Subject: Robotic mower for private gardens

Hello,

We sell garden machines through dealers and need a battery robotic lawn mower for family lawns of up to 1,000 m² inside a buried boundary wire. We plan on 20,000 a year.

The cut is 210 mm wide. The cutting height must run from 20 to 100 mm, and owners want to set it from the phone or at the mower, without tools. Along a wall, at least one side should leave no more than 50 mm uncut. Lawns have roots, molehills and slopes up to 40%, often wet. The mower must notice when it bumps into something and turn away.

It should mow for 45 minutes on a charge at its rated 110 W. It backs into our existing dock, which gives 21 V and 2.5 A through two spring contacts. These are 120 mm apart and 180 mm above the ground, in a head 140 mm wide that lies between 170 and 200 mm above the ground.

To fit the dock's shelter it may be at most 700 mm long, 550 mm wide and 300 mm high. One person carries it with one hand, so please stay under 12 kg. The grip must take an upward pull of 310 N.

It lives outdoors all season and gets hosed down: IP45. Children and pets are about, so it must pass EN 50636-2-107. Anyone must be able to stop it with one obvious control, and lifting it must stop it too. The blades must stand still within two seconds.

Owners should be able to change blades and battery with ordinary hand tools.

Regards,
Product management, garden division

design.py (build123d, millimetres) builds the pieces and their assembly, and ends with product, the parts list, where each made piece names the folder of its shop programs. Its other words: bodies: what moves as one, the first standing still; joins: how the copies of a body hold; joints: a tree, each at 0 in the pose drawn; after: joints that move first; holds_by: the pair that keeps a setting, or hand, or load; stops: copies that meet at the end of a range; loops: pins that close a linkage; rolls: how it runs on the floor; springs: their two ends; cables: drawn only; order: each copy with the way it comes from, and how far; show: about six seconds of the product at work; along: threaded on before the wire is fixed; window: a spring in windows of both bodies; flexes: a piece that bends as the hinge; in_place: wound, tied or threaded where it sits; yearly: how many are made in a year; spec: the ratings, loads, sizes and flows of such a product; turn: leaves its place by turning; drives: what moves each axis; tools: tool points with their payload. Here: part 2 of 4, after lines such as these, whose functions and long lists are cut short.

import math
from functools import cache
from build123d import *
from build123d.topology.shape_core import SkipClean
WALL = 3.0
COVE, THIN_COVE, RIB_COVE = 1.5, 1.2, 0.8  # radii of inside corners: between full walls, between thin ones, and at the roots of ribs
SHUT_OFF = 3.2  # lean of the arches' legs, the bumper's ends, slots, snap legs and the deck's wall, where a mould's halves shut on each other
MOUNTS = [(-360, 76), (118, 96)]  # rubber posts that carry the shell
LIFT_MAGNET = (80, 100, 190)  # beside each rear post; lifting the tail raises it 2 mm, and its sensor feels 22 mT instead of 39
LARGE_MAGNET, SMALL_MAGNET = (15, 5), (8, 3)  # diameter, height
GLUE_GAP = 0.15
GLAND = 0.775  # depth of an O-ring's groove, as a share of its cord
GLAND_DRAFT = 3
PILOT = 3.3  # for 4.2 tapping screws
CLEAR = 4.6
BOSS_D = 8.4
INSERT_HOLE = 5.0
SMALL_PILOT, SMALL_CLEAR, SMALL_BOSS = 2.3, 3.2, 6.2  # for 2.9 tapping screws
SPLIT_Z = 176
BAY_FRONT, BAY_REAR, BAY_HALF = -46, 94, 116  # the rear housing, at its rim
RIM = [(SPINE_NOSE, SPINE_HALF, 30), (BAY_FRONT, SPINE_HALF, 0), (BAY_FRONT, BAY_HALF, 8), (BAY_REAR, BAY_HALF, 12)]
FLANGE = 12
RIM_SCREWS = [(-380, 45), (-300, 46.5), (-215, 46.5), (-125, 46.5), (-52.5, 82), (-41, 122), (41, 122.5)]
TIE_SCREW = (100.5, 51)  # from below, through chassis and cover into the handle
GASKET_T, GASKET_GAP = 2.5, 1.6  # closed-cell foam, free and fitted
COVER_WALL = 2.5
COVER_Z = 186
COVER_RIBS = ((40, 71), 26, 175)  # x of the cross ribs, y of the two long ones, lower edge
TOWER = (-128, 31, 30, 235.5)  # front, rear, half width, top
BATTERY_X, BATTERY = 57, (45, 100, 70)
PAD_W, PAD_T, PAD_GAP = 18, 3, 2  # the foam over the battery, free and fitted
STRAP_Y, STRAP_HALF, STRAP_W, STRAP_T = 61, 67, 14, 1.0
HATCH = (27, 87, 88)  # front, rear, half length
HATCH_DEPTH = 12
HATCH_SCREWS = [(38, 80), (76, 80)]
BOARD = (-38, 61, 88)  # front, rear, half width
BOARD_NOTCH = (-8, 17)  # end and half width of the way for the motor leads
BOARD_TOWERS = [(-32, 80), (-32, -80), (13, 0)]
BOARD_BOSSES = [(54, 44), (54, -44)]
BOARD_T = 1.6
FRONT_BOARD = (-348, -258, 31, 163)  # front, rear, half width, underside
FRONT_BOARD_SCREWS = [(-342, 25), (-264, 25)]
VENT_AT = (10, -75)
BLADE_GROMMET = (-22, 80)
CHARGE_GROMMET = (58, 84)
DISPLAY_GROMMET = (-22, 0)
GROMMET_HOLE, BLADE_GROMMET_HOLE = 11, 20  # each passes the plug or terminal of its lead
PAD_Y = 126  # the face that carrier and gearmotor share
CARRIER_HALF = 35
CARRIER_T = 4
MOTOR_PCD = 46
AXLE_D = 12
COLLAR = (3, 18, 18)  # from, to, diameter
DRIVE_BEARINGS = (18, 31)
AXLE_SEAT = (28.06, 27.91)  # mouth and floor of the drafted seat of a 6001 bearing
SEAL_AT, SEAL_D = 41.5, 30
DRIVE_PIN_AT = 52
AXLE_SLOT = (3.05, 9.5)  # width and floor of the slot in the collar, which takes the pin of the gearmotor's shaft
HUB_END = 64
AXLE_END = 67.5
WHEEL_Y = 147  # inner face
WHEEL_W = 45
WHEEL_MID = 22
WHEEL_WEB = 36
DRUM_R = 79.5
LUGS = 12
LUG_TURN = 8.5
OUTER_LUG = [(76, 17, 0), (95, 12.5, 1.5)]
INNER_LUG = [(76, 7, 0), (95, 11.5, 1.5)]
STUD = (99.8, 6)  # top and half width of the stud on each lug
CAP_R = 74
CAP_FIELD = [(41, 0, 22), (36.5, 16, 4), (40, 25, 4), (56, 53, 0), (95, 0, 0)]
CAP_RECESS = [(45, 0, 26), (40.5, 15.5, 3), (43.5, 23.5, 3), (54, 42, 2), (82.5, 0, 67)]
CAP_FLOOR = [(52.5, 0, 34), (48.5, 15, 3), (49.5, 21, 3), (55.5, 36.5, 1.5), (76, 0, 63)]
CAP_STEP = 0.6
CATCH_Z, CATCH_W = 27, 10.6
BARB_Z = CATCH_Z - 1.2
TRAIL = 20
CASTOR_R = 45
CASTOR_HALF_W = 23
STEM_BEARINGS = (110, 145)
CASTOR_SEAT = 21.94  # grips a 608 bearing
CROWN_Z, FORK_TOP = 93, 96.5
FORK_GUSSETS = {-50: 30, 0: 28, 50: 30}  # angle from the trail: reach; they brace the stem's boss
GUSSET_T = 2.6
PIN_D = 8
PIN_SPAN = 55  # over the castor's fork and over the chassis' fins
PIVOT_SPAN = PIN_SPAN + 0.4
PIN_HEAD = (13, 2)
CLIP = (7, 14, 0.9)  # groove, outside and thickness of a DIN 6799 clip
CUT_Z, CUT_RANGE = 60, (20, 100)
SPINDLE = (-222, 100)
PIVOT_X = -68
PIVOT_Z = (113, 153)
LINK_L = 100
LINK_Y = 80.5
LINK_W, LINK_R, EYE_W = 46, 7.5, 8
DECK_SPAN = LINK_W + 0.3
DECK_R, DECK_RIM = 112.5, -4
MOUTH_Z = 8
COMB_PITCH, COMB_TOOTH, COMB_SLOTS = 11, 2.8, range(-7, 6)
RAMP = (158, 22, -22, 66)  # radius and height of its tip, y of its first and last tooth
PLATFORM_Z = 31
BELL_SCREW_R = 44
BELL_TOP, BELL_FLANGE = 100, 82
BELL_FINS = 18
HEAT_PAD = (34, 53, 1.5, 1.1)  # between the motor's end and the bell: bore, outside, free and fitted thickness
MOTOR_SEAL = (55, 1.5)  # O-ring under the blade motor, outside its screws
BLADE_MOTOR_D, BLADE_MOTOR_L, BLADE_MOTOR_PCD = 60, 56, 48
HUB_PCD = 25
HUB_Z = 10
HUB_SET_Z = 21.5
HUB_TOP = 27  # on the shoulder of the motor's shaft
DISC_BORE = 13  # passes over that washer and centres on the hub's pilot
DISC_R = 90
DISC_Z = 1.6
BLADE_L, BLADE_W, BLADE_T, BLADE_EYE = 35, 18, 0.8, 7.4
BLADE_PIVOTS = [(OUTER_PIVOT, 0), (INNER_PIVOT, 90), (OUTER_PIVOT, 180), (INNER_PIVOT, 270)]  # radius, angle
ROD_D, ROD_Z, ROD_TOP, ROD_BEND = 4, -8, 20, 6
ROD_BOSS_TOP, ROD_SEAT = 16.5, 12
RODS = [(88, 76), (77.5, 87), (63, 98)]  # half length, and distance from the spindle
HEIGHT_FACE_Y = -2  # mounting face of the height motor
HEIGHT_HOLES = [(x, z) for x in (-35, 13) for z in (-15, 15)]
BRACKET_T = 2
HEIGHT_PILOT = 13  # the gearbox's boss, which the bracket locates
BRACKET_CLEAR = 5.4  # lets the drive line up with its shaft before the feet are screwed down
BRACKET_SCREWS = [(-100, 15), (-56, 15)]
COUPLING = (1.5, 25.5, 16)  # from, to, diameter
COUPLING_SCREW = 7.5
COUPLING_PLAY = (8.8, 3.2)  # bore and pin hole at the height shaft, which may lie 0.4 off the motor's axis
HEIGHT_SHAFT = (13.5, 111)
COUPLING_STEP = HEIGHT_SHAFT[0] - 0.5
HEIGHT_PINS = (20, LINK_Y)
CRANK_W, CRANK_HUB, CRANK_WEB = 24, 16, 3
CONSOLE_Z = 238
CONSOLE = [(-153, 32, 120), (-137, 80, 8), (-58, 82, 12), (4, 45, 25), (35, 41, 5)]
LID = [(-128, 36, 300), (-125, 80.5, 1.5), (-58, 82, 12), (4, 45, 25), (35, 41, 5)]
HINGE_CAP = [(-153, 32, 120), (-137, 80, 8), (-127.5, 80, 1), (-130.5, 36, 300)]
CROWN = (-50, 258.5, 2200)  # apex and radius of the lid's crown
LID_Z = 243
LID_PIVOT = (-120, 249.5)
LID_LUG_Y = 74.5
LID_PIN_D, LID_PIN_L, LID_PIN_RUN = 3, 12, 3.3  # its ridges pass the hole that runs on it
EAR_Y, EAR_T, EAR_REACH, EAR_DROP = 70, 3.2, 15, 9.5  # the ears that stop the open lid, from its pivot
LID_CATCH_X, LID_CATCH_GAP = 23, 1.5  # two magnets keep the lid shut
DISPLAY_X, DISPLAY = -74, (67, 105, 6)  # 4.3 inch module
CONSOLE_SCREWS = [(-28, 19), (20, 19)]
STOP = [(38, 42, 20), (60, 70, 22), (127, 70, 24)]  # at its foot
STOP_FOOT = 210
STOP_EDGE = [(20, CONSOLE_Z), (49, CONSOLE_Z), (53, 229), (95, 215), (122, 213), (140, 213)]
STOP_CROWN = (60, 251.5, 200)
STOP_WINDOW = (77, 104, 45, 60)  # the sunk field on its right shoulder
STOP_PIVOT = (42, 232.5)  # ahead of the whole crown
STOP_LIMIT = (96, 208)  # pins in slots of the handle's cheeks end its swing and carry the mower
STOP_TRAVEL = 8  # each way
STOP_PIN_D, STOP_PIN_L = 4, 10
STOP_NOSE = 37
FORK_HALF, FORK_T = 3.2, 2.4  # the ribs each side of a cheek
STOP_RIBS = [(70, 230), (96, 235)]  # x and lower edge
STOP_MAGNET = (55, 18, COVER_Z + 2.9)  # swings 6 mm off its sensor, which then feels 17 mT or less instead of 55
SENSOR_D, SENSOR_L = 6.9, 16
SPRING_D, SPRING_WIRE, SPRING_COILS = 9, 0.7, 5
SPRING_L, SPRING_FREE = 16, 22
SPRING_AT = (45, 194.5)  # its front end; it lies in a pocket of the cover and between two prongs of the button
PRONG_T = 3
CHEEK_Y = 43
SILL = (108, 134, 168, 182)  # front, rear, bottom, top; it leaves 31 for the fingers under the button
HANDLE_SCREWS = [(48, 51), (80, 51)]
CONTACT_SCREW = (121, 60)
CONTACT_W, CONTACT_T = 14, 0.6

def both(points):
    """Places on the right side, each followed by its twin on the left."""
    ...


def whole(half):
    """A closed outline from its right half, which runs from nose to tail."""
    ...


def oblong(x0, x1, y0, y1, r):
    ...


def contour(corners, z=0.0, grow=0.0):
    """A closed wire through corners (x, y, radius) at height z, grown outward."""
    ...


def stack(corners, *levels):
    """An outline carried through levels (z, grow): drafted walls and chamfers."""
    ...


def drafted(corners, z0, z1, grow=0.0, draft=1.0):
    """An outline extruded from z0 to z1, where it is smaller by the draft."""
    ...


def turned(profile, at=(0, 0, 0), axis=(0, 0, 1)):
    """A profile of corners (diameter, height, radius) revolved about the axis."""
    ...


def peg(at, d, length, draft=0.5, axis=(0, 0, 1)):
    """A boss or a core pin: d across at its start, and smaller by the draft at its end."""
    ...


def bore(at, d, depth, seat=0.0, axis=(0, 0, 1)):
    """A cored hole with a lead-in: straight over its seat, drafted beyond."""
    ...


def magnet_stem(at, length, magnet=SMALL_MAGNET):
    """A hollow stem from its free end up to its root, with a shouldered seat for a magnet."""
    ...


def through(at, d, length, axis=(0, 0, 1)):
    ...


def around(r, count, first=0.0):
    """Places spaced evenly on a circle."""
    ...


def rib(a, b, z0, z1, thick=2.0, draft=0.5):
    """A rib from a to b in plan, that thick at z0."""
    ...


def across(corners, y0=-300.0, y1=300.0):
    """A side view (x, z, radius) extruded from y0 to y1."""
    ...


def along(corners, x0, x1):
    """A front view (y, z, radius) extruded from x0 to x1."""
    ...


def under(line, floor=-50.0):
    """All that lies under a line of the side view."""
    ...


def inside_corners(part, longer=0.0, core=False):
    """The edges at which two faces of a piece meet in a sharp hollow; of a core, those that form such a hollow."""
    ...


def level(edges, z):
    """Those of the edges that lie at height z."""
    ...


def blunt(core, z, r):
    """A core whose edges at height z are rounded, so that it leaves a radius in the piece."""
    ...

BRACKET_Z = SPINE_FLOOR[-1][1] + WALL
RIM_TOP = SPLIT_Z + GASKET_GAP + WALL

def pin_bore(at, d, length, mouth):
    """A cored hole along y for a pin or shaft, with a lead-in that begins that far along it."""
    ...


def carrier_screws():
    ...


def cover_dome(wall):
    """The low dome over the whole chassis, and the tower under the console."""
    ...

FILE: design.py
def cover_room():
    with BuildPart() as room:
        add(cover_dome(COVER_WALL))
        add([peg((x, y, COVER_Z - 1), BOSS_D, -12) for x, y in both(HANDLE_SCREWS)], mode=Mode.SUBTRACT)
        add([peg((x, y, TOWER[3] - 1), BOSS_D, -12.5) for x, y in both(CONSOLE_SCREWS)], mode=Mode.SUBTRACT)
        cross, half, low = COVER_RIBS
        ribs = [*(((x, 4.5 - BAY_HALF), (x, BAY_HALF - 4.5)) for x in cross), *(((TOWER[1] - 1.5, y), (BAY_REAR - 4.5, y)) for y in (half, -half))]
        for start, end in ribs:  # they carry the handle's feet
            add(rib(start, end, COVER_Z - 2.2, low, 1.8), mode=Mode.SUBTRACT)
        for x, y, _ in both([STOP_MAGNET, LIFT_MAGNET]):  # sleeves for the stop and lift sensors
            add(peg((x, y, COVER_Z - 1), SENSOR_D + 3.8, -10) - peg((x, y, COVER_Z - COVER_WALL), SENSOR_D + 0.08, -9, -0.55), mode=Mode.SUBTRACT)
    return room.part


def cover_holes():
    return [*(bore((x, y, COVER_Z), PILOT, -11) for x, y in both(HANDLE_SCREWS)),
            *(bore((x, y, TOWER[3]), PILOT, -11.5) for x, y in both(CONSOLE_SCREWS)),
            *(through((x, y, COVER_Z - COVER_WALL), GROMMET_HOLE, 4) for x, y in (*both([CHARGE_GROMMET]), VENT_AT)),
            through((*BLADE_GROMMET, COVER_Z - COVER_WALL), BLADE_GROMMET_HOLE, 4), through((*DISPLAY_GROMMET, TOWER[3] - COVER_WALL), GROMMET_HOLE, 4)]


def spring_pocket():
    """Holds the stop spring by both ends; the button's prongs pass through its slot."""
    x, z = SPRING_AT
    half, top = SPRING_D / 2 + 0.2, z + SPRING_D / 2
    window = oblong(x, x + SPRING_L, -half, half, 0)
    slot = oblong(x - 4, x + SPRING_L + 4, -PRONG_T / 2, PRONG_T / 2, 0)
    return drafted(window, COVER_Z - 1, top, 2.3) - drafted(window, z - SPRING_D / 2 + 0.2, top + 1, 0, -0.5) - drafted(slot, COVER_Z, top + 1, 0.1, -0.5)


def make_cover():
    with BuildPart() as cover:
        add(cover_dome(0))
        add(drafted(whole(RIM), SPLIT_Z + GASKET_GAP, SPLIT_Z + GASKET_GAP + WALL, FLANGE))
        add([peg((x, y, SPLIT_Z), 8, GASKET_GAP + 1, -1) for x, y in both([*RIM_SCREWS, TIE_SCREW])])  # feet that limit the gasket's squeeze
        add(spring_pocket())
        add(cover_room(), mode=Mode.SUBTRACT)
        add(cover_holes(), mode=Mode.SUBTRACT)
        add([through((x, y, SPLIT_Z), CLEAR, 6) for x, y in both([*RIM_SCREWS, TIE_SCREW])], mode=Mode.SUBTRACT)
    return cover.part


def hatch_outline():
    return oblong(HATCH[0], HATCH[1], -HATCH[2], HATCH[2], 10)


def hatch_dish():
    return oblong(HATCH[0] + 5, HATCH[1] - 5, -STRAP_Y - 9, STRAP_Y + 9, 5)


def hatch_room():
    return drafted(hatch_dish(), 0, 2.5 - HATCH_DEPTH, 0, 2)


def make_hatch():
    """Drawn with z = 0 at the chassis' floor."""
    with BuildPart() as hatch:
        add(drafted(hatch_outline(), -GASKET_GAP, -GASKET_GAP - WALL))
        add(stack(hatch_dish(), (-3, 2.5), (1.5 - HATCH_DEPTH, 2.2), (-HATCH_DEPTH, 0.7)))
        add([peg((x, y, 0), 8, -GASKET_GAP - 1, -1) for x, y in both(HATCH_SCREWS)])
        add(hatch_room(), mode=Mode.SUBTRACT)
        with Locations(*[(x, y, 0) for x, y in both(HATCH_SCREWS)]):
            Hole(CLEAR / 2)
    return hatch.part


def make_hatch_gasket():
    with BuildPart() as gasket:
        with BuildSketch():
            add(Face(contour(hatch_dish(), grow=4.5)))
            add(Face(contour(hatch_dish(), grow=0.5)), mode=Mode.SUBTRACT)
        extrude(amount=GASKET_T, dir=(0, 0, 1))
    return gasket.part


def make_battery_strap():
    with BuildPart() as strap:
        with BuildSketch():
            RectangleRounded(STRAP_W, 2 * STRAP_HALF, 3)
            with Locations((0, STRAP_Y), (0, -STRAP_Y)):
                Circle(CLEAR / 2, mode=Mode.SUBTRACT)
        extrude(amount=STRAP_T)
    return strap.part


def make_battery_pad():
    with BuildPart() as pad:
        with BuildSketch():
            RectangleRounded(PAD_W, BATTERY[1] - 10, 3)
        extrude(amount=PAD_T)
    return pad.part


def main_board_outline():
    front, rear, half = BOARD
    return whole([(BOARD_NOTCH[0], BOARD_NOTCH[1], 3), (front, BOARD_NOTCH[1], 3), (front, half, 3), (rear, half, 3)])


def front_board_outline():
    return oblong(FRONT_BOARD[0], FRONT_BOARD[1], -FRONT_BOARD[2], FRONT_BOARD[2], 3)


def bare_board(outline, holes):
    with BuildPart() as board:
        with BuildSketch():
            add(Face(contour(outline)))
            with Locations(*holes):
                Circle(SMALL_CLEAR / 2, mode=Mode.SUBTRACT)
        extrude(amount=BOARD_T, dir=(0, 0, 1))
    return board.part


def make_main_board():
    return bare_board(main_board_outline(), BOARD_TOWERS + BOARD_BOSSES)


def make_front_board():
    return bare_board(front_board_outline(), both(FRONT_BOARD_SCREWS))


# ================================================================ console, lid, stop button, handle
def crown(apex, wall=0.0):
    """The ball whose cap is a crowned top."""
    x, z, r = apex
    return Solid.make_sphere(r - wall, Plane((x, 0, z - r), x_dir=(0, 0, -1), z_dir=(0, 1, 0)))


def crowned(outline, z0, apex, wall, draft, edge):
    """A drafted outline under a crown, with a rounded upper edge; with a wall, the room inside it."""
    low = z0 - bool(wall)
    body = (drafted(outline, low, apex[1] + 1, -wall, draft) & crown(apex, wall)).solid()
    top = body.faces().filter_by(GeomType.SPHERE)[0]
    return body.fillet(edge - wall, top.edges()) if edge > wall else body


def hinge_cap(wall):
    """The raised strip ahead of the lid, or the room in it."""
    if wall:
        room = stack(whole([(-150.6, 31.6, 118), (-135.2, 77.4, 2.4), (-130.3, 77.4, 2.4), (-133, 36, 300)]), (CONSOLE_Z - 4.5, 0), (248, -0.3), (252, -1.3))
        return blunt(room, 252, RIB_COVE)
    return stack(whole(HINGE_CAP), (CONSOLE_Z - 2, 0), (249, -0.3), (258, -3)) & crown((CROWN[0], CROWN[1] - 1, CROWN[2]))


def lid_pin_holes(d):
    return [through((LID_PIVOT[0], side * (EAR_Y - 2.5), LID_PIVOT[1]), d, 45, (0, side, 0)) for side in (1, -1)]


def ear_slots():
    """Through the console's top and the wall of the hinge cap; the open lid's ears bear on their rear ends."""
    px, pz = LID_PIVOT
    half = EAR_T / 2 + 0.4
    ways = ((px - 13, px + EAR_DROP + 0.05, CONSOLE_Z, 0.6), (px - 13.5, px - 6.5, pz + 2, SHUT_OFF))
    return [drafted(oblong(x0, x1, y - half, y + half, 0), top, CONSOLE_Z - 4, draft=-lean) for x0, x1, top, lean in ways for y in (EAR_Y, -EAR_Y)]


def console_room():
    low, high = CONSOLE_Z - 11, CONSOLE_Z - COVER_WALL
    return blunt(drafted(whole(CONSOLE), low, high, -2.1), high, THIN_COVE) + hinge_cap(COVER_WALL) + ear_slots()


def console_holes():
    return [*(through((x, y, TOWER[3]), CLEAR, 4) for x, y in both(CONSOLE_SCREWS)), through((*DISPLAY_GROMMET, TOWER[3]), 18, 4)]


def make_console():
    px, pz = LID_PIVOT
    screen = oblong(DISPLAY_X - DISPLAY[0] / 2, DISPLAY_X + DISPLAY[0] / 2, -DISPLAY[1] / 2, DISPLAY[1] / 2, 2)
    tray = blunt(drafted(whole([(*LID[1][:2], 0), *LID[2:]]), CONSOLE_Z, LID_Z + 1, -2.4, -1), CONSOLE_Z, THIN_COVE)
    with BuildPart() as console:
        add(drafted(whole(CONSOLE), CONSOLE_Z - 10, CONSOLE_Z, 0.2))
        add(drafted(screen, CONSOLE_Z - 1, CONSOLE_Z + DISPLAY[2], 2.2))  # bezel
        fillet(inside_corners(console.part), RIB_COVE)
        add(drafted(screen, CONSOLE_Z, CONSOLE_Z + 8, 0.2, -1), mode=Mode.SUBTRACT)
        add(drafted(whole(LID), CONSOLE_Z - 1, LID_Z, -0.3) - tray - drafted(oblong(-140, px + 11, -95, 95, 0), CONSOLE_Z - 3, LID_Z + 2, draft=-1))  # the rim that the lid shuts on
        add(hinge_cap(0))
        add(drafted(oblong(DISPLAY_X + DISPLAY[0] / 2 - 1, DISPLAY_X + DISPLAY[0] / 2 + 4, -5, 5, 0), CONSOLE_Z, CONSOLE_Z + 8, draft=-1), mode=Mode.SUBTRACT)  # way for the display's lead
        for y in (LID_LUG_Y, -LID_LUG_Y):
            add(across([(px - 3.6, CONSOLE_Z - 1), (px - 3.3, pz + 3.2, 3), (px + 3.3, pz + 3.2, 3), (px + 10, CONSOLE_Z - 1)], y - 3, y + 3) & rib((px - 5, y), (px + 12, y), CONSOLE_Z - 2, pz + 5, 4.4))
        catch = (LID_CATCH_X, 0, LID_Z - LID_CATCH_GAP)
        add(peg(catch, SMALL_MAGNET[0] + 3.6, -4.5, -1) - bore(catch, SMALL_MAGNET[0] + GLUE_GAP, -SMALL_MAGNET[1], SMALL_MAGNET[1]))
        add(console_room(), mode=Mode.SUBTRACT)
        fillet([edge for edge in level(inside_corners(console.part), CONSOLE_Z) if px - 12 < edge.center().X < px - 7 and abs(edge.center().Y) < EAR_Y], THIN_COVE)  # foot of the hinge cap
        add([*console_holes(), *lid_pin_holes(LID_PIN_D)], mode=Mode.SUBTRACT)
    return console.part


def lid_ears():
    """Ribs under the lid that reach past the pivot into the hinge cap."""
    px, pz = LID_PIVOT
    tip, low, top = px - EAR_REACH, pz - EAR_DROP, CROWN[1]
    side = [(tip, pz + 1.5), (tip + 0.3, low, 0.8), (px + 4, low, 10), (px + 45, top - 1), (px - 6, top - 1), (px - 6.2, pz + 1.5)]
    return [across(side, y - 3, y + 3) & rib((tip - 2, y), (px + 50, y), top, low - 1, EAR_T + 0.1, 0.55) for y in (EAR_Y, -EAR_Y)]


def lid_room():
    """Under the lid; it is open toward the hinge."""
    return crowned(whole([(-145, 80, 0), *LID[2:]]), LID_Z, CROWN, 2.4, SHUT_OFF, 2.4 + THIN_COVE) - [magnet_stem((LID_CATCH_X, 0, LID_Z), 16), *lid_ears()]


def make_lid():
    room = lid_room().solid()
    roots = inside_corners(room, 30, core=True).filter_by_position(Axis.Z, LID_PIVOT[1], CROWN[1]).filter_by_position(Axis.X, LID_PIVOT[0], LID_PIVOT[0] + 30)  # of the ears
    with BuildPart() as lid:
        add(crowned(whole(LID), LID_Z, CROWN, 0, 2, 1.1))
        add([ear & under([(x, LID_PIVOT[1] + 5) for x in (-200, 0)]) for ear in lid_ears()])
        add(room.fillet(RIB_COVE, roots), mode=Mode.SUBTRACT)
        add(lid_pin_holes(LID_PIN_RUN), mode=Mode.SUBTRACT)  # they run out through its sides
    return lid.part


def cheek_holes(at, d):
    return [through((at[0], side * (CHEEK_Y - 5), at[1]), d, 60, (0, side, 0)) for side in (1, -1)]


def fork_holes():
    """The forks turn on the pivot pins and grip the limit pins."""
    return [a + b for a, b in zip(cheek_holes(STOP_PIVOT, STOP_PIN_D + 0.3), cheek_holes(STOP_LIMIT, STOP_PIN_D))]


def cheek_cores():
    """The seat of the pivot pin and the limit pin's slot, for each cheek."""
    pivot, play = Vector(STOP_PIVOT), 0.3
    arm = Vector(STOP_LIMIT) - pivot
    swing = STOP_TRAVEL - math.degrees(play / arm.length)
    with BuildSketch(Plane.XZ) as slot:
        SlotArc(Edge.make_three_point_arc(*(pivot + arm.rotate(Axis.Z, a) for a in (-swing, 0, swing))), STOP_PIN_D + 2 * play)
    slots = [Pos(0, side * (CHEEK_Y - 5), 0) * Solid.extrude(slot.sketch.face(), (0, side * 60, 0)) for side in (1, -1)]
    return [a + b for a, b in zip(cheek_holes(STOP_PIVOT, STOP_PIN_D), slots)]


def stop_body(wall):
    x, z, r = STOP_CROWN
    barrel = Solid.make_cylinder(r - wall, 200, Plane((x, -100, z - r), x_dir=(0, 0, -1), z_dir=(0, 1, 0)))
    body = (drafted(whole(STOP), STOP_FOOT - bool(wall), z + 1, -wall, 12) & barrel).solid()
    return body.fillet(10.5 - wall, body.faces().sort_by(Axis.Z)[-1].edges())


def stop_ribs():
    """A fork round each of the handle's cheeks, the prongs on the spring, the ribs that stiffen the crown between them, and the tongue that hides them."""
    (px, pz), (lx, lz), (sx, sz) = STOP_PIVOT, STOP_LIMIT, SPRING_AT
    top, rear, end = STOP_CROWN[1] + 1, STOP[-1][0], sx + SPRING_L
    nose = [(STOP_NOSE, top), (STOP_NOSE + 0.2, CONSOLE_Z)]
    fork = [*nose, (STOP_NOSE + 0.4, pz - 4.6, 4.6), (px + 20, pz - 9), (lx - 3, lz - 6, 5), (lx + 5.5, lz - 6, 5), (lx + 10, 231, 6), (rear, 231), (rear, top)]
    prongs = [*nose, (sx - 6, sz - 4.5), (sx - 1, sz - 4.5), (sx - 0.02, sz - 2.5), (sx + 0.1, sz + 8, 1), (end - 0.1, sz + 8, 1), (end + 0.02, sz - 2.5), (end + 1, sz - 4.5), (end + 5, sz - 4.5), (end + 9, 225, 14), (rear - 12, 234), (rear, 226), (rear, top)]
    forks = [across(fork, y - 2, y + 2) & rib((30, y), (rear + 2, y), top, lz - 7, FORK_T) for y in (side * CHEEK_Y + step for side in (1, -1) for step in (FORK_HALF, -FORK_HALF))]
    cross = [rib((x, FORK_HALF - CHEEK_Y), (x, CHEEK_Y - FORK_HALF), top, z, 2) for x, z in STOP_RIBS]
    return [*forks, *cross, across(prongs, -2, 2) & rib((30, 0), (rear + 2, 0), top, COVER_Z, PRONG_T + 0.2), drafted(oblong(STOP_NOSE, px + 4.5, -20, 20, 1), CONSOLE_Z, CONSOLE_Z - COVER_WALL)]


def stop_room():
    with BuildPart() as room:
        add(stop_body(WALL))
        add(stop_ribs(), mode=Mode.SUBTRACT)
        fillet(inside_corners(room.part, 5, core=True).filter_by_position(Axis.Z, STOP_FOOT + 5, STOP_CROWN[1]), RIB_COVE)
        add(under(STOP_EDGE, COVER_Z) - stop_ribs())
        add([magnet_stem(foot, STOP_CROWN[1] - foot[2]) for foot in both([STOP_MAGNET])], mode=Mode.SUBTRACT)
    return room.part


def make_stop_button():
    with BuildPart() as button:
        add(stop_body(0))
        add(under(STOP_EDGE, COVER_Z) & drafted(oblong(30, 130, -52, 52, 0), COVER_Z + 1, CONSOLE_Z + 1))  # stock for what hangs under it
        add(stop_room(), mode=Mode.SUBTRACT)
        add(drafted(oblong(*STOP_WINDOW, 4), STOP_CROWN[1] + 1, CONSOLE_Z, draft=3) - stop_body(0.7), mode=Mode.SUBTRACT)
        add(fork_holes(), mode=Mode.SUBTRACT)
    return button.part


def make_stop_spring():
    with BuildPart() as spring:
        with BuildSketch():
            Circle(SPRING_D / 2)
            Circle(SPRING_D / 2 - SPRING_WIRE, mode=Mode.SUBTRACT)
        extrude(amount=SPRING_L)
    return spring.part


def sill_room():
    front, rear, bottom, top = SILL
    return drafted(oblong(front, rear, -CHEEK_Y - 2.1, CHEEK_Y + 2.1, 0), bottom - 1, top - WALL, -WALL - 0.3)


def sill_gap():
    """Between the cheeks, over the sill."""
    front, rear, bottom, top = SILL
    return drafted(oblong(front - 6, rear + 6, 2.1 - CHEEK_Y, CHEEK_Y - 2.1, 0), COVER_Z, top, draft=SHUT_OFF)


def contact_holes():
    return [bore((x, y, COVER_Z + WALL), SMALL_PILOT, -9.5) for x, y in both([CONTACT_SCREW])]


def tie_holes():
    return [bore((x, y, RIM_TOP), PILOT, 9.4) for x, y in both([TIE_SCREW])]


def make_handle():
    """Two cheeks that carry the stop button, their feet, and the sill that joins them."""
    px, pz = STOP_PIVOT
    front, rear, bottom, top = SILL
    cheek = [(STOP_NOSE - 1, COVER_Z), (STOP_NOSE, pz + 5, 4.6), (px + 2.4, pz + 5, 5), (px + 9, pz - 2, 10), (107, 226, 8), (111, 197, 12), (rear - 0.2, 192, 3), (rear, COVER_Z)]
    angle = [(CHEEK_Y - 2.1, COVER_Z), (CHEEK_Y - 1.6, pz + 6), (CHEEK_Y + 1.6, pz + 6), (CHEEK_Y + 2.07, COVER_Z + WALL, COVE), (68.95, COVER_Z + WALL), (69, COVER_Z)]  # cheek and foot, seen from the front
    with BuildPart() as handle:
        add(drafted(oblong(front, rear, -CHEEK_Y - 2.1, CHEEK_Y + 2.1, 0), COVER_Z, bottom))
        add([sill_gap(), sill_room()], mode=Mode.SUBTRACT)
        for side in (1, -1):
            add(across(cheek) & along([(side * y, *rest) for y, *rest in angle], STOP_NOSE - 2, rear + 1))
        fillet(inside_corners(handle.part, 10), COVE)
        for side in (1, -1):
            add(peg((CONTACT_SCREW[0], side * CONTACT_SCREW[1], COVER_Z + 1), SMALL_BOSS, -9))
            add(drafted(oblong(rear - 1.8, rear + 1.3, side * CONTACT_SCREW[1] - 8, side * CONTACT_SCREW[1] + 8, 0), COVER_Z, COVER_Z - 12))  # backs the contact
            add([peg((TIE_SCREW[0], side * TIE_SCREW[1], COVER_Z), BOSS_D, end - COVER_Z) for end in (RIM_TOP, RIM_TOP + 12)])
        add([through((x, y, COVER_Z), CLEAR, WALL + 1) for x, y in both(HANDLE_SCREWS)], mode=Mode.SUBTRACT)
        add([*contact_holes(), *tie_holes()], mode=Mode.SUBTRACT)
        add(cheek_cores(), mode=Mode.SUBTRACT)
    return handle.part


def angle_strip(foot, leg, t, r, x0, x1):
    """Sheet bent square: its foot lies on z = 0 toward +y, its leg rises with the outer face at y = 0."""
    return along([(0, 0, r + t), (foot, 0), (foot, t), (t, t, r), (t, leg), (0, leg)], x0, x1)


CONTACT_FOOT, CONTACT_LEG, CONTACT_BEND = 22, 16, 1.8
CONTACT_HOLE = SILL[1] + 2 - CONTACT_SCREW[0]


def make_charging_contact():
    with BuildPart() as contact:
        add(angle_strip(CONTACT_FOOT, CONTACT_LEG, CONTACT_T, CONTACT_BEND, -CONTACT_W / 2, CONTACT_W / 2))
        add(through((0, CONTACT_HOLE, 0), SMALL_CLEAR, CONTACT_T), mode=Mode.SUBTRACT)
    return contact.part


# ================================================================ drive wheels and castor
PIN_SLOT_Z = PAD_Y - WHEEL_Y + DRIVE_PIN_AT + 2  # floor of the drive pin's slot, from the wheel's inner face


def lug_outline(lug):
    return [*lug, (lug[-1][0], STUD[1] + 0.6, 0), (*STUD, 0), (STUD[0], -STUD[1], 0), (lug[-1][0], -STUD[1] - 0.6, 0), *((u, -v, r) for u, v, r in reversed(lug))]


def lug_pockets(outer):
    """The lugs of each row are cored from the other side, through the gaps of the other row."""
    if outer:
        root, start, floor = [(DRUM_R + 0.4, 12.6, 1.5), (92.4, 9.8, 1.5)], WHEEL_MID - 0.01, WHEEL_W - 6
    else:
        root, start, floor = [(DRUM_R + 1.2, 4, 3.5), (92.4, 8.2, 1.5)], WHEEL_MID + 0.01, 3
    pocket = blunt(drafted(whole([*root, (92.4, 3.6, 0), (97.2, 3.2, 1.5)]), start, floor), floor, RIB_COVE)
    return [Rot(0, 0, (k + (0 if outer else 0.5)) * 360 / LUGS) * pocket for k in range(LUGS)]

def wheel_inside():
    """The room inside the drum, with hub, ribs and the ledges that the centre disc snaps behind."""
    hub = PAD_Y - WHEEL_Y + DRIVE_PIN_AT
    with BuildPart() as room:
        add(turned([(0, -1), (2 * DRUM_R - 6.4, -1), (2 * DRUM_R - 7.4, WHEEL_WEB), (0, WHEEL_WEB)]))
        add(peg((0, 0, hub - 2.5), 20, 9, -1), mode=Mode.SUBTRACT)
        add(drafted(oblong(-4.6, 4.6, -15, 15, 3), hub - 2.5, WHEEL_WEB + 1, draft=-1), mode=Mode.SUBTRACT)
        add(turned([(87.4, WHEEL_WEB + 1), (92.6, WHEEL_WEB + 1), (92, 8), (88, 8)]), mode=Mode.SUBTRACT)
        for k in range(LUGS):
            start = [(45, WHEEL_WEB + 1), (45, 9)] if k % 2 else [(8, WHEEL_WEB + 1), (8, hub - 2), (21, hub - 2), (43, 9)]
            spoke = across([*start, (DRUM_R - 2, 3), (DRUM_R - 2, WHEEL_WEB + 1)], -2, 2) & rib((5, 0), (DRUM_R, 0), WHEEL_WEB + 2, 2, 2.6)
            add(Rot(0, 0, k * 360 / LUGS) * spoke, mode=Mode.SUBTRACT)
        fillet(inside_corners(room.part, 12, core=True).filter_by_position(Axis.Z, 0, WHEEL_W), RIB_COVE)  # more would thicken the crossings until they sink
        add([Rot(0, 0, a) * drafted(oblong(CAP_R + 0.15, DRUM_R - 1.5, -7.2, 7.2, 0), CATCH_Z, WHEEL_WEB + 1, draft=-0.5) for a in catch_angles()], mode=Mode.SUBTRACT)
        add(drafted(oblong(-2.1, 2.1, -12.4, 12.4, 0), hub - 3, PIN_SLOT_Z, 0.05, 0.5))  # slot for the drive pin
    return room.part


def catch_angles():
    return [90 - LUG_TURN + 120 * k for k in range(3)]


def catch_windows():
    """Through the web and down to the ledges, for the centre disc's legs."""
    top, ledge = WHEEL_WEB + WALL + RIB_COVE, CATCH_Z + 2
    notch = drafted(oblong(CAP_R, CAP_R + 2, -5.3, 5.3, 0), ledge, top, draft=-SHUT_OFF) & drafted(oblong(CAP_R - 4, CAP_R + 1.3, -9, 9, 0), ledge - 1, top + 1, draft=-0.5)
    return [Rot(0, 0, a) * (drafted(oblong(CAP_R - 4, CAP_R + 0.1, -6.4, 6.4, 0), WHEEL_WEB, top, draft=-0.5) + notch) for a in catch_angles()]


def wheel_recess():
    """Seat of the centre disc, with the axle's bore and the windows for the disc's legs."""
    end = PAD_Y - WHEEL_Y + HUB_END
    with BuildPart() as recess:
        add(turned([(0, WHEEL_W + 1), (2 * CAP_R + 3.8, WHEEL_W + 1), (2 * CAP_R + 3.6, WHEEL_WEB + WALL, RIB_COVE), (20.2, WHEEL_WEB + WALL, COVE), (20, end), (0, end)]))
        add(bore((0, 0, end), AXLE_D + 0.1, -15, 15))
        add(catch_windows())
    return recess.part


def wheel_outside():
    """The drum with its two staggered rows of lugs."""
    with BuildPart() as wheel:
        with BuildSketch(Plane.XZ):
            Polygon((0, 0), (DRUM_R - 0.4, 0), (DRUM_R, WHEEL_MID), (DRUM_R - 0.4, WHEEL_W - 2), (DRUM_R - 1.4, WHEEL_W - 1), (0, WHEEL_W - 1), align=None)
        revolve(axis=Axis.Z)
        face = stack(whole(OUTER_LUG), (WHEEL_W - 5, -0.8), (WHEEL_W - 3.5, -0.9), (WHEEL_W - 3.4, -2), (WHEEL_W, -2.4))
        with PolarLocations(0, LUGS):
            add(drafted(lug_outline(OUTER_LUG), WHEEL_MID, WHEEL_W - 3.5) + face)
        with PolarLocations(0, LUGS, start_angle=180 / LUGS):
            add(drafted(lug_outline(INNER_LUG), WHEEL_MID, 0.4))
    return wheel.part


def make_drive_wheel():
    with BuildPart() as wheel:
        add(wheel_outside())
        add([*lug_pockets(True), *lug_pockets(False)], mode=Mode.SUBTRACT)
        add(wheel_inside(), mode=Mode.SUBTRACT)
        add(wheel_recess(), mode=Mode.SUBTRACT)
    return wheel.part


def cap_dish(wall):
    """The centre disc's crowned face with its three spokes and recesses, or the room behind it."""
    foot = WHEEL_WEB + WALL
    dome = [(74, 49.2), (110, 48.5, 300), (2 * CAP_R - 0.4, 46.4, 1.2)]
    face = [(0, 50.7), (42, 50.7), (43, 50.1), (44.5, 50.1), (45.5, 50.7), (69, 50.5), *dome, (2 * CAP_R, foot), (0, foot)]
    back = [(0, 48.2), (67, 48.2), (72, 46.6), (110, 45.8), (2 * CAP_R - 4.4, 44), (2 * CAP_R - 4, foot - 1), (0, foot - 1)]
    sunk = [(d, z - CAP_STEP, *r) for d, z, *r in dome[:2]] + [(2 * CAP_R + 6, 45.5), (2 * CAP_R + 6, 53), (74, 53)]
    levels = ((CAP_FLOOR, 43 - wall, wall * 0.7), (CAP_RECESS, 47.6 - wall / 2, wall), (CAP_RECESS, 52, wall + 0.4))
    with BuildPart() as dish:
        add(turned(back if wall else face))
        with PolarLocations(0, 3, start_angle=270):
            add(Solid.make_loft([contour(whole(outline), z, grow) for outline, z, grow in levels], ruled=True), mode=Mode.SUBTRACT)
            if not wall:
                add(drafted(whole(CAP_FIELD), 45, 50, -1.6, -35) & turned(sunk), mode=Mode.SUBTRACT)
    return dish.part


def make_centre_disc():
    leg = [(CAP_R - 2, 41), (CAP_R - 1.7, CATCH_Z - 4.5), (CAP_R - 0.4, CATCH_Z - 4.5), (CAP_R + 0.8, BARB_Z), (CAP_R + 0.8, CATCH_Z - 0.1), (CAP_R, CATCH_Z - 0.1), (CAP_R - 0.25, 41)]
    with BuildPart() as disc:
        add(cap_dish(0))
        add(cap_dish(2), mode=Mode.SUBTRACT)
        with PolarLocations(0, 3, start_angle=90):  # snap legs, pressed back from inside the wheel to free it
            add(turned([(2 * r, z) for r, z in leg]) & drafted(oblong(CAP_R - 5, CAP_R + 3, -CATCH_W / 2, CATCH_W / 2, 0), 42, CATCH_Z - 6, draft=SHUT_OFF))
    return disc.part


def o_ring_groove(inner, cord=2):
    """In a face at z = 0, with drafted flanks; it squeezes the ring by 22%."""
    small, large, depth = inner - 0.2 * cord, inner + 2.5 * cord, GLAND * cord
    flare = 2 * depth * math.tan(math.radians(GLAND_DRAFT))
    return turned([(small - flare, 0), (large + flare, 0), (large, depth), (small, depth)])


def carrier_bores():
    """The seats of lip seal and outer bearing, and from the other end the gearmotor's pilot and the inner bearing's seat."""
    (inner, outer), (mouth, seat) = DRIVE_BEARINGS, AXLE_SEAT
    end = SEAL_AT + 7
    front = [(0, end), (SEAL_D + 0.8, end), (SEAL_D + 0.06, end - 0.4), (SEAL_D - 0.07, SEAL_AT), (28.6, SEAL_AT), (mouth, outer + 8), (seat, outer), (24.8, outer), (24.6, inner + 8), (0, inner + 8)]
    return turned(front), turned([(0, -1), (30.16, -1), (30.08, 2.5), (28.6, 4), (28.3, inner - 1), (mouth, inner), (seat, inner + 8), (0, inner + 8)])


def carrier_groove():
    return o_ring_groove(61)


def make_bearing_carrier():
    half = CARRIER_HALF
    with BuildPart() as carrier:
        add(drafted(oblong(-half, half, -half, half, 7), 0, CARRIER_T))
        add(Rot(0, 0, 45) * peg((0, 0, SEAL_AT + 7), 33.9, CARRIER_T - 1 - SEAL_AT - 7, -0.9))
        fillet(inside_corners(carrier.part), RIB_COVE)  # it ends short of the sealing washers
        with PolarLocations(0, 4):
            add(across([(16, 3), (16, 26), (33, 5.5), (33.2, 3)], -2, 2) & rib((10, 0), (40, 0), 2, 30, 2.6))
        fillet(level(inside_corners(carrier.part, 5), CARRIER_T), RIB_COVE)
        add(turned([(56.3, 0), (58.7, 0), (58.6, -2.5), (56.5, -2.5)]))  # spigot into the chassis
        add(carrier_groove(), mode=Mode.SUBTRACT)
        add(list(carrier_bores()), mode=Mode.SUBTRACT)
        with Locations(*carrier_screws(), *around(MOTOR_PCD / 2, 4, 45)):
            Cylinder(CLEAR / 2, CARRIER_T, align=(Align.CENTER, Align.CENTER, Align.MIN), mode=Mode.SUBTRACT)
    return carrier.part


def groove(d, root, at, width):
    return [(d, at), (root, at), (root, at + width), (d, at + width)]


def axle_profile():
    """Outside of the axle, (diameter, length), from the collar to the wheel's end."""
    start, end, d = COLLAR
    return [(d - 1, start), (d, start + 0.5), (d, end - 1), (16, end), (AXLE_D, end), *groove(AXLE_D, 11.5, DRIVE_BEARINGS[1] + 8, 1.1),
            *groove(AXLE_D, 11.5, HUB_END + 0.5, 1.1), (AXLE_D, AXLE_END - 0.8), (AXLE_D - 1.6, AXLE_END)]


AXLE_SOCKET, CENTRE_HOLE = 19, 1.8


def make_axle():
    with BuildPart() as axle:
        add(turned([(0, COLLAR[0]), *axle_profile(), (0, AXLE_END)]))
        add(turned([(0, COLLAR[0]), (8.6, COLLAR[0]), (8, COLLAR[0] + 0.3), (8, AXLE_SOCKET), (0, AXLE_SOCKET + 2.3)]), mode=Mode.SUBTRACT)
        add(turned([(0, AXLE_END), (2.08, AXLE_END), (0, AXLE_END - CENTRE_HOLE)]), mode=Mode.SUBTRACT)
        Box(COLLAR[2] + 2, *AXLE_SLOT, align=(Align.CENTER, Align.CENTER, Align.MIN), mode=Mode.SUBTRACT)
        add(through((0, -10, DRIVE_PIN_AT), 4, 20, (0, 1, 0)), mode=Mode.SUBTRACT)
    return axle.part


def castor_dish():
    rim = 2 * CASTOR_R
    return turned([(0, 0), (rim, 0), (rim - 0.6, 9.5, 7), (70, 11, 4), (34, CASTOR_HALF_W - 0.5, 2), (0, CASTOR_HALF_W - 0.5)])


def castor_room():
    rim = 2 * CASTOR_R
    return turned([(0, -1), (rim - 5.2, -1), (rim - 5.8, 7, 4.5), (69, 8.4, 4), (32.6, CASTOR_HALF_W - 3.2), (27.6, CASTOR_HALF_W - 3.2), (27.4, 13.5), (0, 13.5)])


def castor_ribs():
    """Three ribs, whose toes centre the other half."""
    toe = CASTOR_R - 2.75
    side = [(13, 14), (13, 20.5), (16, 20.5), (34, 9.8), (40, 8.8), (43, 5), (43.2, 0.3), (toe, 0.3), (toe - 0.2, -3), (39, -3), (33, 4)]
    return [Rot(0, 0, a) * (across(side, -2, 2) & rib((10, 0), (50, 0), 21, -4, 2.2)) for a in (30, 150, 270)]


def castor_seat():
    top, floor = CASTOR_HALF_W - 0.5, CASTOR_HALF_W - 7
    return turned([(0, top + 1), (22.6, top + 1), (22.6, top), (CASTOR_SEAT, top - 0.3), (CASTOR_SEAT, floor), (19, floor), (19, 13.5), (0, 13.5)])


def make_castor_half():
    with BuildPart() as half:
        add(castor_dish())
        add(castor_room(), mode=Mode.SUBTRACT)
        add(castor_ribs())
        add(castor_seat(), mode=Mode.SUBTRACT)
    return half.part


def castor_axle_hole():
    return pin_bore((TRAIL, -30, CASTOR_R), PIN_D + 0.1, 90, 28.8 + PIN_SPAN / 2)


def fork_gusset(reach):
    side = [(6, FORK_TOP - 0.5), (6, STEM_BEARINGS[0] - 2), (8, STEM_BEARINGS[0] - 2), (reach, FORK_TOP + 0.5), (reach + 1, FORK_TOP - 0.5)]
    return across(side, -GUSSET_T, GUSSET_T) & rib((0, 0), (reach + 2, 0), FORK_TOP - 1, STEM_BEARINGS[0], GUSSET_T)


def make_castor_fork():
    """Drawn about the swivel axis, with z = 0 on the lawn."""
    outer, inner, grip = PIN_SPAN / 2, CASTOR_HALF_W - 0.5, STEM_BEARINGS[0] - CROWN_Z
    side = [(-14, FORK_TOP), (-13, 84, 10), (TRAIL - 9, CASTOR_R - 10, 8), (TRAIL + 10, CASTOR_R - 10, 8), (TRAIL + 12, FORK_TOP)]
    leg = [(outer, FORK_TOP), (outer - 0.6, 30), (inner + 1.1, 30), (inner + 0.5, CROWN_Z, 1)]
    front = [*leg, *((-y, *rest) for y, *rest in reversed(leg))]
    with BuildPart() as fork:
        add(across(side, -40, 40) & along(front, -30, 50))
        add(turned([(0, CROWN_Z + 3), (15.6, CROWN_Z + 3), (15.2, STEM_BEARINGS[0] - 1), (12, STEM_BEARINGS[0] - 1), (12, STEM_BEARINGS[0]), (0, STEM_BEARINGS[0])]))
        add([rib((x, 7 - outer), (x, outer - 7), CROWN_Z + 3, CROWN_Z + 9, 2.4) for x in (-11, TRAIL + 8)])
        add([Rot(0, 0, a) * fork_gusset(reach) for a, reach in FORK_GUSSETS.items()])
        add(bore((0, 0, CROWN_Z), PIN_D - 0.08, grip + 1, grip + 1), mode=Mode.SUBTRACT)
        add(castor_axle_hole(), mode=Mode.SUBTRACT)
    return fork.part


STEM_SPAN = STEM_BEARINGS[1] + 7 - CROWN_Z
STEM_D, RUNNING_D = PIN_D, PIN_D - 0.02


def pin_profile(span, d):
    """A headed pin, from its tip to its head, which bears on z = 0; the clip's groove lies at the end of its span."""
    head, high = PIN_HEAD
    return [(d - 1, -span - 3), (d, -span - 2.5), *groove(d, CLIP[0], -span - 1, 0.95), (d, 0), (head, 0), (head, high - 0.5), (head - 1, high)]


def headed_pin(span, d=RUNNING_D):
    profile = pin_profile(span, d)
    with BuildPart() as pin:
        add(turned([(0, profile[0][1]), *profile, (0, profile[-1][1])]))
    return pin.part


def make_castor_stem():
    return headed_pin(STEM_SPAN, STEM_D)


def make_pivot_pin():
    return headed_pin(PIVOT_SPAN)


def make_deck_pin():
    return headed_pin(DECK_SPAN)


TOWER_X, TOWER_Y = PIVOT_X - LINK_L - SPINDLE[0], LINK_Y - SPINDLE[1]  # the deck's pivots, from the spindle


def deck_body(wall):
    """Bowl, motor platform and the tower for the links, drawn about the spindle with z = 0 at the blades."""
    low, lean = DECK_RIM - bool(wall), (16 - DECK_RIM) * math.tan(math.radians(SHUT_OFF))
    bowl = [(0, low), (2 * (DECK_R - wall), low), (2 * (DECK_R - lean - wall), 16 - wall, 7 - wall), (84 - 2 * wall, 22 - wall, COVE + wall), (80 - 2 * wall, PLATFORM_Z - wall, 1), (0, PLATFORM_Z - wall)]
    half, top = LINK_W / 2 - EYE_W - 0.3, PIVOT_Z[1] - CUT_Z + 9 - wall
    tower = drafted(oblong(TOWER_X - 11, TOWER_X + 11, TOWER_Y - half, TOWER_Y + half, 4), top, 10, -0.6 - wall * 0.85, -0.6)
    return turned(bowl) + (blunt(tower, top, RIB_COVE) if wall else tower)


def comb_slots():
    """The ways by which the grass comes in; their roof bends it down toward the blades."""
    r, tip = RAMP[:2]
    roof = turned([(0, -10), (2 * r + 4, -10), (2 * r + 4, tip + 2.5), (2 * DECK_R - 2, MOUTH_Z), (0, MOUTH_Z)])
    half = (COMB_PITCH - COMB_TOOTH) / 2
    slots = [(drafted(oblong(-r - 10, -60, y - half, y + half, 0), tip + 4, DECK_RIM - 1, draft=-0.5) & roof).solid() for y in ((k + 0.5) * COMB_PITCH for k in COMB_SLOTS)]
    return [slot.fillet(THIN_COVE, [edge for edge in slot.edges() if (edge @ 0.5).Z > MOUTH_Z - 0.1 and abs((edge % 0.5).X) > 0.7]) for slot in slots]


def ramp(profile):
    r, _, first, last = RAMP
    return turned(profile) & drafted(oblong(-r - 5, -60, first - 2.6, last + 1.6, 0), DECK_RIM - 6, PLATFORM_Z, draft=0.5)


def deck_room():
    r, tip = RAMP[:2]
    with BuildPart() as room:
        add(deck_body(WALL))
        add(ramp([(2 * DECK_R + 2, DECK_RIM - 1), (2 * DECK_R + 2, DECK_RIM), (2 * r + 0.4, tip), (2 * r + 0.4, DECK_RIM - 1)]))
        add(comb_slots())
    return room.part


def rod_seats():
    return [(side * x, y) for x, y in RODS for side in (1, -1)]


def rod_holes():
    """Seats for the guard rods, opened out at the mouth for their bends."""
    return [bore((x, y, DECK_RIM), ROD_D - 0.03, ROD_SEAT, ROD_SEAT) + peg((x, y, DECK_RIM), ROD_D + 2, ROD_Z + ROD_BEND - DECK_RIM, 22) for x, y in rod_seats()]


def deck_pin_holes(length=40):
    return [pin_bore((TOWER_X, TOWER_Y - 20, z - CUT_Z), PIN_D + 0.15, length, 20 + LINK_W / 2 - EYE_W - 1.5) for z in PIVOT_Z]


def apron():
    """The wedge that the comb's long teeth are cored from."""
    r, tip = RAMP[:2]
    return ramp([(2 * DECK_R - 4, DECK_RIM), (2 * r, DECK_RIM), (2 * r - 0.6, tip + 4.8), (2 * DECK_R - 4, MOUTH_Z + 2.8)])


def driver_way():
    """Through the comb, for the driver on its way to the shell's post."""
    return peg((MOUNTS[0][0] - SPINDLE[0], MOUNTS[0][1] - SPINDLE[1], PLATFORM_Z), 13.6, -PLATFORM_Z, 4.5)


def make_deck():
    with BuildPart() as deck:
        add(deck_body(0))
        fillet(inside_corners(deck.part), THIN_COVE)
        add([peg((x, y, PLATFORM_Z), BOSS_D, -12, -0.55) for x, y in around(BELL_SCREW_R, 3, 60)])
        add([peg((x, y, DECK_RIM), 9.4, ROD_BOSS_TOP - DECK_RIM) for x, y in rod_seats()])
        add(apron())
        add([Rot(0, 0, a) * (across([(39, 20), (39, 26), (104, 16.5), (104, 14.5)], -2, 2) & rib((35, 0), (110, 0), 12, 28, 2.2)) for a in (25, 90, 135, 205, 245)])
        add(deck_room(), mode=Mode.SUBTRACT)
        add([bore((x, y, PLATFORM_Z), PILOT, -10.5) for x, y in around(BELL_SCREW_R, 3, 60)], mode=Mode.SUBTRACT)
        add(rod_holes(), mode=Mode.SUBTRACT)
        add([peg((x, y, ROD_BOSS_TOP), ROD_D + 0.4, DECK_RIM + ROD_SEAT - ROD_BOSS_TOP, 1) for x, y in rod_seats()], mode=Mode.SUBTRACT)
        add(through((0, 0, PLATFORM_Z - WALL), 36.1, WALL), mode=Mode.SUBTRACT)
        add([through((x, y, PLATFORM_Z - WALL), CLEAR, WALL) for x, y in around(BLADE_MOTOR_PCD / 2, 4, 45)], mode=Mode.SUBTRACT)
        add(deck_pin_holes(), mode=Mode.SUBTRACT)
        add(driver_way(), mode=Mode.SUBTRACT)
        add(Pos(0, 0, PLATFORM_Z) * Rot(180, 0, 0) * o_ring_groove(*MOTOR_SEAL), mode=Mode.SUBTRACT)
    return deck.part


def bell_body(wall):
    """The can round the motor, whose shoulder lies on the heat pad, and the dome for the grommet; with a wall, the room in them."""
    shoulder, top = BLADE_MOTOR_L + HEAT_PAD[3] + COVER_WALL - wall, BELL_TOP - PLATFORM_Z - wall
    d, dome = BLADE_MOTOR_D + 10 - 2 * wall, HEAT_PAD[0] + 3 - 2 * wall
    return turned([(0, -bool(wall)), (d, -bool(wall)), (d - 2.8, shoulder, 4.5 - wall), (dome, shoulder, 1.5 + wall / 2), (dome - 1.2, top, 3.7 - wall), (0, top)])


def bell_groove():
    return o_ring_groove(71)


def bell_holes():
    return [peg((x, y, WALL + 1), CLEAR + 0.4, -WALL - 1, 3) for x, y in around(BELL_SCREW_R, 3, 60)]


def make_motor_bell():
    """Seals the blade motor and is its heat sink."""
    root, tip = BLADE_MOTOR_D / 2 + 2, BELL_FLANGE / 2 - 0.5
    with BuildPart() as bell:
        add(bell_body(0))
        add(peg((0, 0, 0), BELL_FLANGE, WALL, 3))
        add(drafted(oblong(36, BELL_FLANGE / 2, -11, 11, 1.5), 0, WALL))  # land for the gate
        with PolarLocations(0, 3, start_angle=60):
            add(drafted(whole([(36, 9, 0), (BELL_SCREW_R + 5.5, 5.5, 4.5)]), 0, WALL, draft=3))
        with PolarLocations(0, BELL_FINS, start_angle=180 / BELL_FINS):
            add(drafted(oblong(root, tip, -1.4, 1.4, 1.2), WALL - 1, BLADE_MOTOR_L - 1.5, draft=0.7))
        add(bell_body(COVER_WALL), mode=Mode.SUBTRACT)
        add([bell_groove(), *bell_holes()], mode=Mode.SUBTRACT)
        add(peg((0, 0, BELL_TOP - PLATFORM_Z - COVER_WALL), BLADE_GROMMET_HOLE + 0.2, COVER_WALL, 2), mode=Mode.SUBTRACT)
    return bell.part


def make_heat_pad():
    bore_d, d, thick, _ = HEAT_PAD
    with BuildPart() as pad:
        with BuildSketch():
            Circle(d / 2)
            Circle(bore_d / 2, mode=Mode.SUBTRACT)
        extrude(amount=thick)
    return pad.part


def hub_profile():
    pilot = DISC_BORE - 0.1
    return [(pilot - 0.6, HUB_Z - 3), (pilot, HUB_Z - 2.7), (pilot, HUB_Z), (34, HUB_Z), (34, HUB_Z + 5.5), (33, HUB_Z + 6), (18, HUB_Z + 6), (18, HUB_TOP - 0.5), (17, HUB_TOP)]


def make_blade_hub():
    profile = hub_profile()
    with BuildPart() as hub:
        add(turned([(8, profile[0][1]), *profile, (8.6, profile[-1][1]), (8, profile[-1][1] - 0.3)]))
        add([through((x, y, HUB_Z), 4, 6) for x, y in around(HUB_PCD / 2, 3, 60)], mode=Mode.SUBTRACT)
        add(through((0, 0, HUB_SET_Z), 4, 10, (1, 0, 0)), mode=Mode.SUBTRACT)
    return hub.part


def blade_pivots():
    return [(r * math.cos(math.radians(a)), r * math.sin(math.radians(a))) for r, a in BLADE_PIVOTS]


def disc_underside():
    return [(0, HUB_Z - 3), (40, HUB_Z - 3, 3), (54, DISC_Z, 5), (2 * DISC_R - 14, DISC_Z, 8), (2 * DISC_R, 6)]


def insert_holes():
    return [through((x, y, DISC_Z), INSERT_HOLE, 7.5) for x, y in blade_pivots()]


def make_blade_disc():
    topside = [(2 * DISC_R - 0.2, 8), (2 * DISC_R - 3, 8), (2 * DISC_R - 16, DISC_Z + 2.8, 5), (66, DISC_Z + 2.8), (65.4, 22), (62, 22), (61.4, DISC_Z + 2.8), (56, DISC_Z + 2.8, 2), (42, HUB_Z, 5), (0, HUB_Z)]
    with BuildPart() as disc:
        add(turned([*disc_underside(), *topside]))
        add([peg((x, y, DISC_Z + 1), 10.6, 8.5, 1) for x, y in blade_pivots()])
        add([Rot(0, 0, a) * rib((32, 0), (r - 4, 0), DISC_Z + 1, 9, 2) for r, a in BLADE_PIVOTS])
        fillet(inside_corners(disc.part), THIN_COVE)
        add(insert_holes(), mode=Mode.SUBTRACT)
        add(through((0, 0, HUB_Z - 3), DISC_BORE, 3), mode=Mode.SUBTRACT)
        add([through((x, y, HUB_Z - 3), CLEAR, 3) for x, y in around(HUB_PCD / 2, 3, 60)], mode=Mode.SUBTRACT)
    return disc.part


BLADE_HOLE, BLADE_BEVEL, BLADE_LAND = 6.3, 20, 0.1


def make_blade():
    """Both long edges are ground; the second hole lets it be turned round."""
    run = (BLADE_T - BLADE_LAND) / math.tan(math.radians(BLADE_BEVEL))
    half = BLADE_W / 2
    with BuildPart() as blade:
        with BuildSketch(Plane.YZ.offset(-BLADE_EYE)):
            Polygon((-half, 0), (half, 0), (half, BLADE_LAND), (half - run, BLADE_T), (run - half, BLADE_T), (-half, BLADE_LAND), align=None)
        extrude(amount=BLADE_L)
        with Locations((0, 0), (BLADE_L - 2 * BLADE_EYE, 0)):
            Hole(BLADE_HOLE / 2)
    return blade.part


def guard_rod(half):
    path = [(-half, 0, ROD_TOP), (-half, 0, ROD_Z), (half, 0, ROD_Z), (half, 0, ROD_TOP)]
    with BuildPart() as rod:
        with BuildLine() as line:
            FilletPolyline(*path, radius=ROD_BEND)
        with BuildSketch(Plane(path[0])):
            Circle(ROD_D / 2)
        sweep(path=line.line)
    return rod.part


def make_long_guard():
    return guard_rod(RODS[0][0])


def make_middle_guard():
    return guard_rod(RODS[1][0])


def make_short_guard():
    return guard_rod(RODS[2][0])


def link_holes():
    """Each has a lead-in at both sides of the link."""
    d, half = PIN_D + 0.2, LINK_W / 2
    side = [(0, 50), (d + 2, 50), (d + 2, half + 0.3), (d, half - 0.7)]
    return [turned([*side, *((across_d, -y) for across_d, y in reversed(side))], (x, 0, 0), (0, 1, 0)) for x in (0, -LINK_L)]


def make_link():
    """An H with a ribbed web, drawn about its rear pivot."""
    outer, inner = LINK_W / 2, LINK_W / 2 - EYE_W
    rear, front = -13, 20 - LINK_L
    plan = whole([(front, inner, 2), (-LINK_L - 12, inner, 0), (-LINK_L - 12, outer, 0), (12, outer, 0), (12, inner, 0), (rear, inner, 2)])
    a, c, edge = front + 2.6, -31, outer - 2.6  # the crank's finger bears on the cross rib behind c
    b = (a + c) / 2
    cells = [[(a, -edge + 2.8, 1), (a, edge - 2.8, 1), (b - 2, 0, 1)], [(c, -edge + 2.8, 1), (c, edge - 2.8, 1), (b + 2, 0, 1)]]
    cells += [[(a + 0.3, side * edge, 1), (c - 0.3, side * edge, 1), (b, side * 1.6, 1)] for side in (1, -1)]
    cells += [oblong(c + 3, rear - 2.6, -edge, edge, 1)]
    cells += [oblong(x0, x1, side * (inner + 2.4), side * edge, 1) for x0, x1 in ((6.8 - LINK_L, front), (rear - 0.4, -6.6)) for side in (1, -1)]
    with BuildPart() as link:
        with BuildSketch(Plane.XZ):
            with Locations((-LINK_L / 2, 0)):
                SlotCenterToCenter(LINK_L, 2 * LINK_R)
        extrude(amount=outer + 1, both=True)
        add(stack(plan, (-LINK_R - 1, -0.15), (0, 0), (LINK_R + 1, -0.15)), mode=Mode.INTERSECT)
        add([drafted(cell, side * 1.2, side * (LINK_R + 1), draft=-1) for cell in cells for side in (1, -1)], mode=Mode.SUBTRACT)
        fillet(inside_corners(link.part), RIB_COVE)
        add(link_holes(), mode=Mode.SUBTRACT)
    return link.part


def crank_pin_hole():
    return through((0, -14, CRANK_W / 2), 3, 45, (0, 1, 0))


def crank_pocket(end):
    """Cored from both ends, down to the web between the finger's two flanges."""
    floor = CRANK_W / 2 + math.copysign(CRANK_WEB / 2, end - CRANK_W / 2)
    return drafted([(-31, -10.9, 0.6), (-7.4, -10.9, 3.5), (-5.9, -4, 1), (-2.6, -7, 1), (-2.6, -10, 1.5), (-10.2, -18.8, 4.5)], end, floor)


def crank_bore(end):
    """Cored from both ends; it is narrowest in the middle, at the pin."""
    return bore((0, 0, end), PIN_D + 0.3, CRANK_W / 2 - end)


def make_height_crank():
    """Its finger carries the upper link from below; the link can always rise off it."""
    finger = [(-7.4, 1.5, 0), (-9.6, -LINK_R - 0.6, 2.5), (-20, -LINK_R - 0.6, 0), (-22, -LINK_R, 0), (-33, -LINK_R, 1.5), (-33, -12.8, 2), (-10, -22.4, 7.5), (5.4, -5.2, 0)]
    with BuildPart() as crank:
        add(peg((0, 0, 0), CRANK_HUB, CRANK_W))
        add(drafted(finger, 0, CRANK_W, draft=0.5))
        add([crank_pocket(0), crank_pocket(CRANK_W)], mode=Mode.SUBTRACT)
        add([crank_bore(0), crank_bore(CRANK_W)], mode=Mode.SUBTRACT)
        add(crank_pin_hole(), mode=Mode.SUBTRACT)
    return crank.part


def height_shaft_profile():
    start, end = HEIGHT_SHAFT
    d = RUNNING_D
    return [(d - 2, start), (d, start + 1), (d, end - 0.5), (d - 1, end)]


def make_height_shaft():
    with BuildPart() as shaft:
        add(turned([(0, HEIGHT_SHAFT[0]), *height_shaft_profile(), (0, HEIGHT_SHAFT[1])]))
        add([through((0, -5, at), 3, 10, (0, 1, 0)) for at in HEIGHT_PINS], mode=Mode.SUBTRACT)
    return shaft.part


def make_coupling():
    start, end, d = COUPLING
    wide, pin = COUPLING_PLAY
    with BuildPart() as coupling:
        add(turned([(PIN_D, start + 0.3), (PIN_D + 0.6, start), (d - 1, start), (d, start + 0.5), (d, end - 0.5), (d - 1, end), (wide + 1, end), (wide, end - 0.5), (wide, COUPLING_STEP), (PIN_D, COUPLING_STEP - 0.24)]))
        add(through((0, 0, COUPLING_SCREW), 4, -9, (0, 1, 0)), mode=Mode.SUBTRACT)
        add(through((0, -9, HEIGHT_PINS[0]), pin, 18, (0, 1, 0)), mode=Mode.SUBTRACT)
    return coupling.part


BRACKET_SPAN, BRACKET_FOOT, BRACKET_LEG, BRACKET_BEND = (-42, 20), 26, 51, 2


def bracket_holes():
    """(x, distance from the outer face, diameter) in the foot, and (x, height, diameter) in the leg."""
    shaft = PIVOT_Z[1] - BRACKET_Z
    return [(x - PIVOT_X, y - HEIGHT_FACE_Y, BRACKET_CLEAR) for x, y in BRACKET_SCREWS], [(0, shaft, HEIGHT_PILOT + 0.1), *((x, shaft + z, CLEAR) for x, z in HEIGHT_HOLES)]


def make_motor_bracket():
    foot, leg = bracket_holes()
    with BuildPart() as bracket:
        add(angle_strip(BRACKET_FOOT, BRACKET_LEG, BRACKET_T, BRACKET_BEND, *BRACKET_SPAN))
        add([through((x, y, 0), d, BRACKET_T) for x, y, d in foot], mode=Mode.SUBTRACT)
        add([through((x, 0, z), d, BRACKET_T, (0, 1, 0)) for x, z, d in leg], mode=Mode.SUBTRACT)
    return bracket.part


# ================================================================ bought parts
def revolved(*profile):
    with BuildPart() as part:
        add(turned(list(profile)))
    return part.part


def ring(inner, outer, length):
    return revolved((inner, 0), (outer, 0), (outer, length), (inner, length))


def bearing_ring(inner, outer, width):
    return revolved((inner, 0, 0.3), (outer, 0, 0.3), (outer, width, 0.3), (inner, width, 0.3))


def pan_screw(d, length, tapping=True):
    """Pan head with a cross recess; the shank points to -z."""
    head, high = (1.9 * d, 0.83 * d) if tapping else (2 * d, 0.775 * d)
    tip = [(0, -length), (0.2 * d, -length), (d, 0.8 * d - length)] if tapping else [(0, -length), (0.78 * d, -length), (d, 0.12 * d - length)]
    with BuildPart() as screw:
        add(turned([*tip, (d, 0), (head, 0), (head, high * 0.55), (head * 0.65, high), (0, high)]))
        with BuildSketch(Plane.XY.offset(high)):
            Rectangle(d, d / 5)
            Rectangle(d / 5, d)
        extrude(amount=-high * 0.6, mode=Mode.SUBTRACT)
    return screw.part
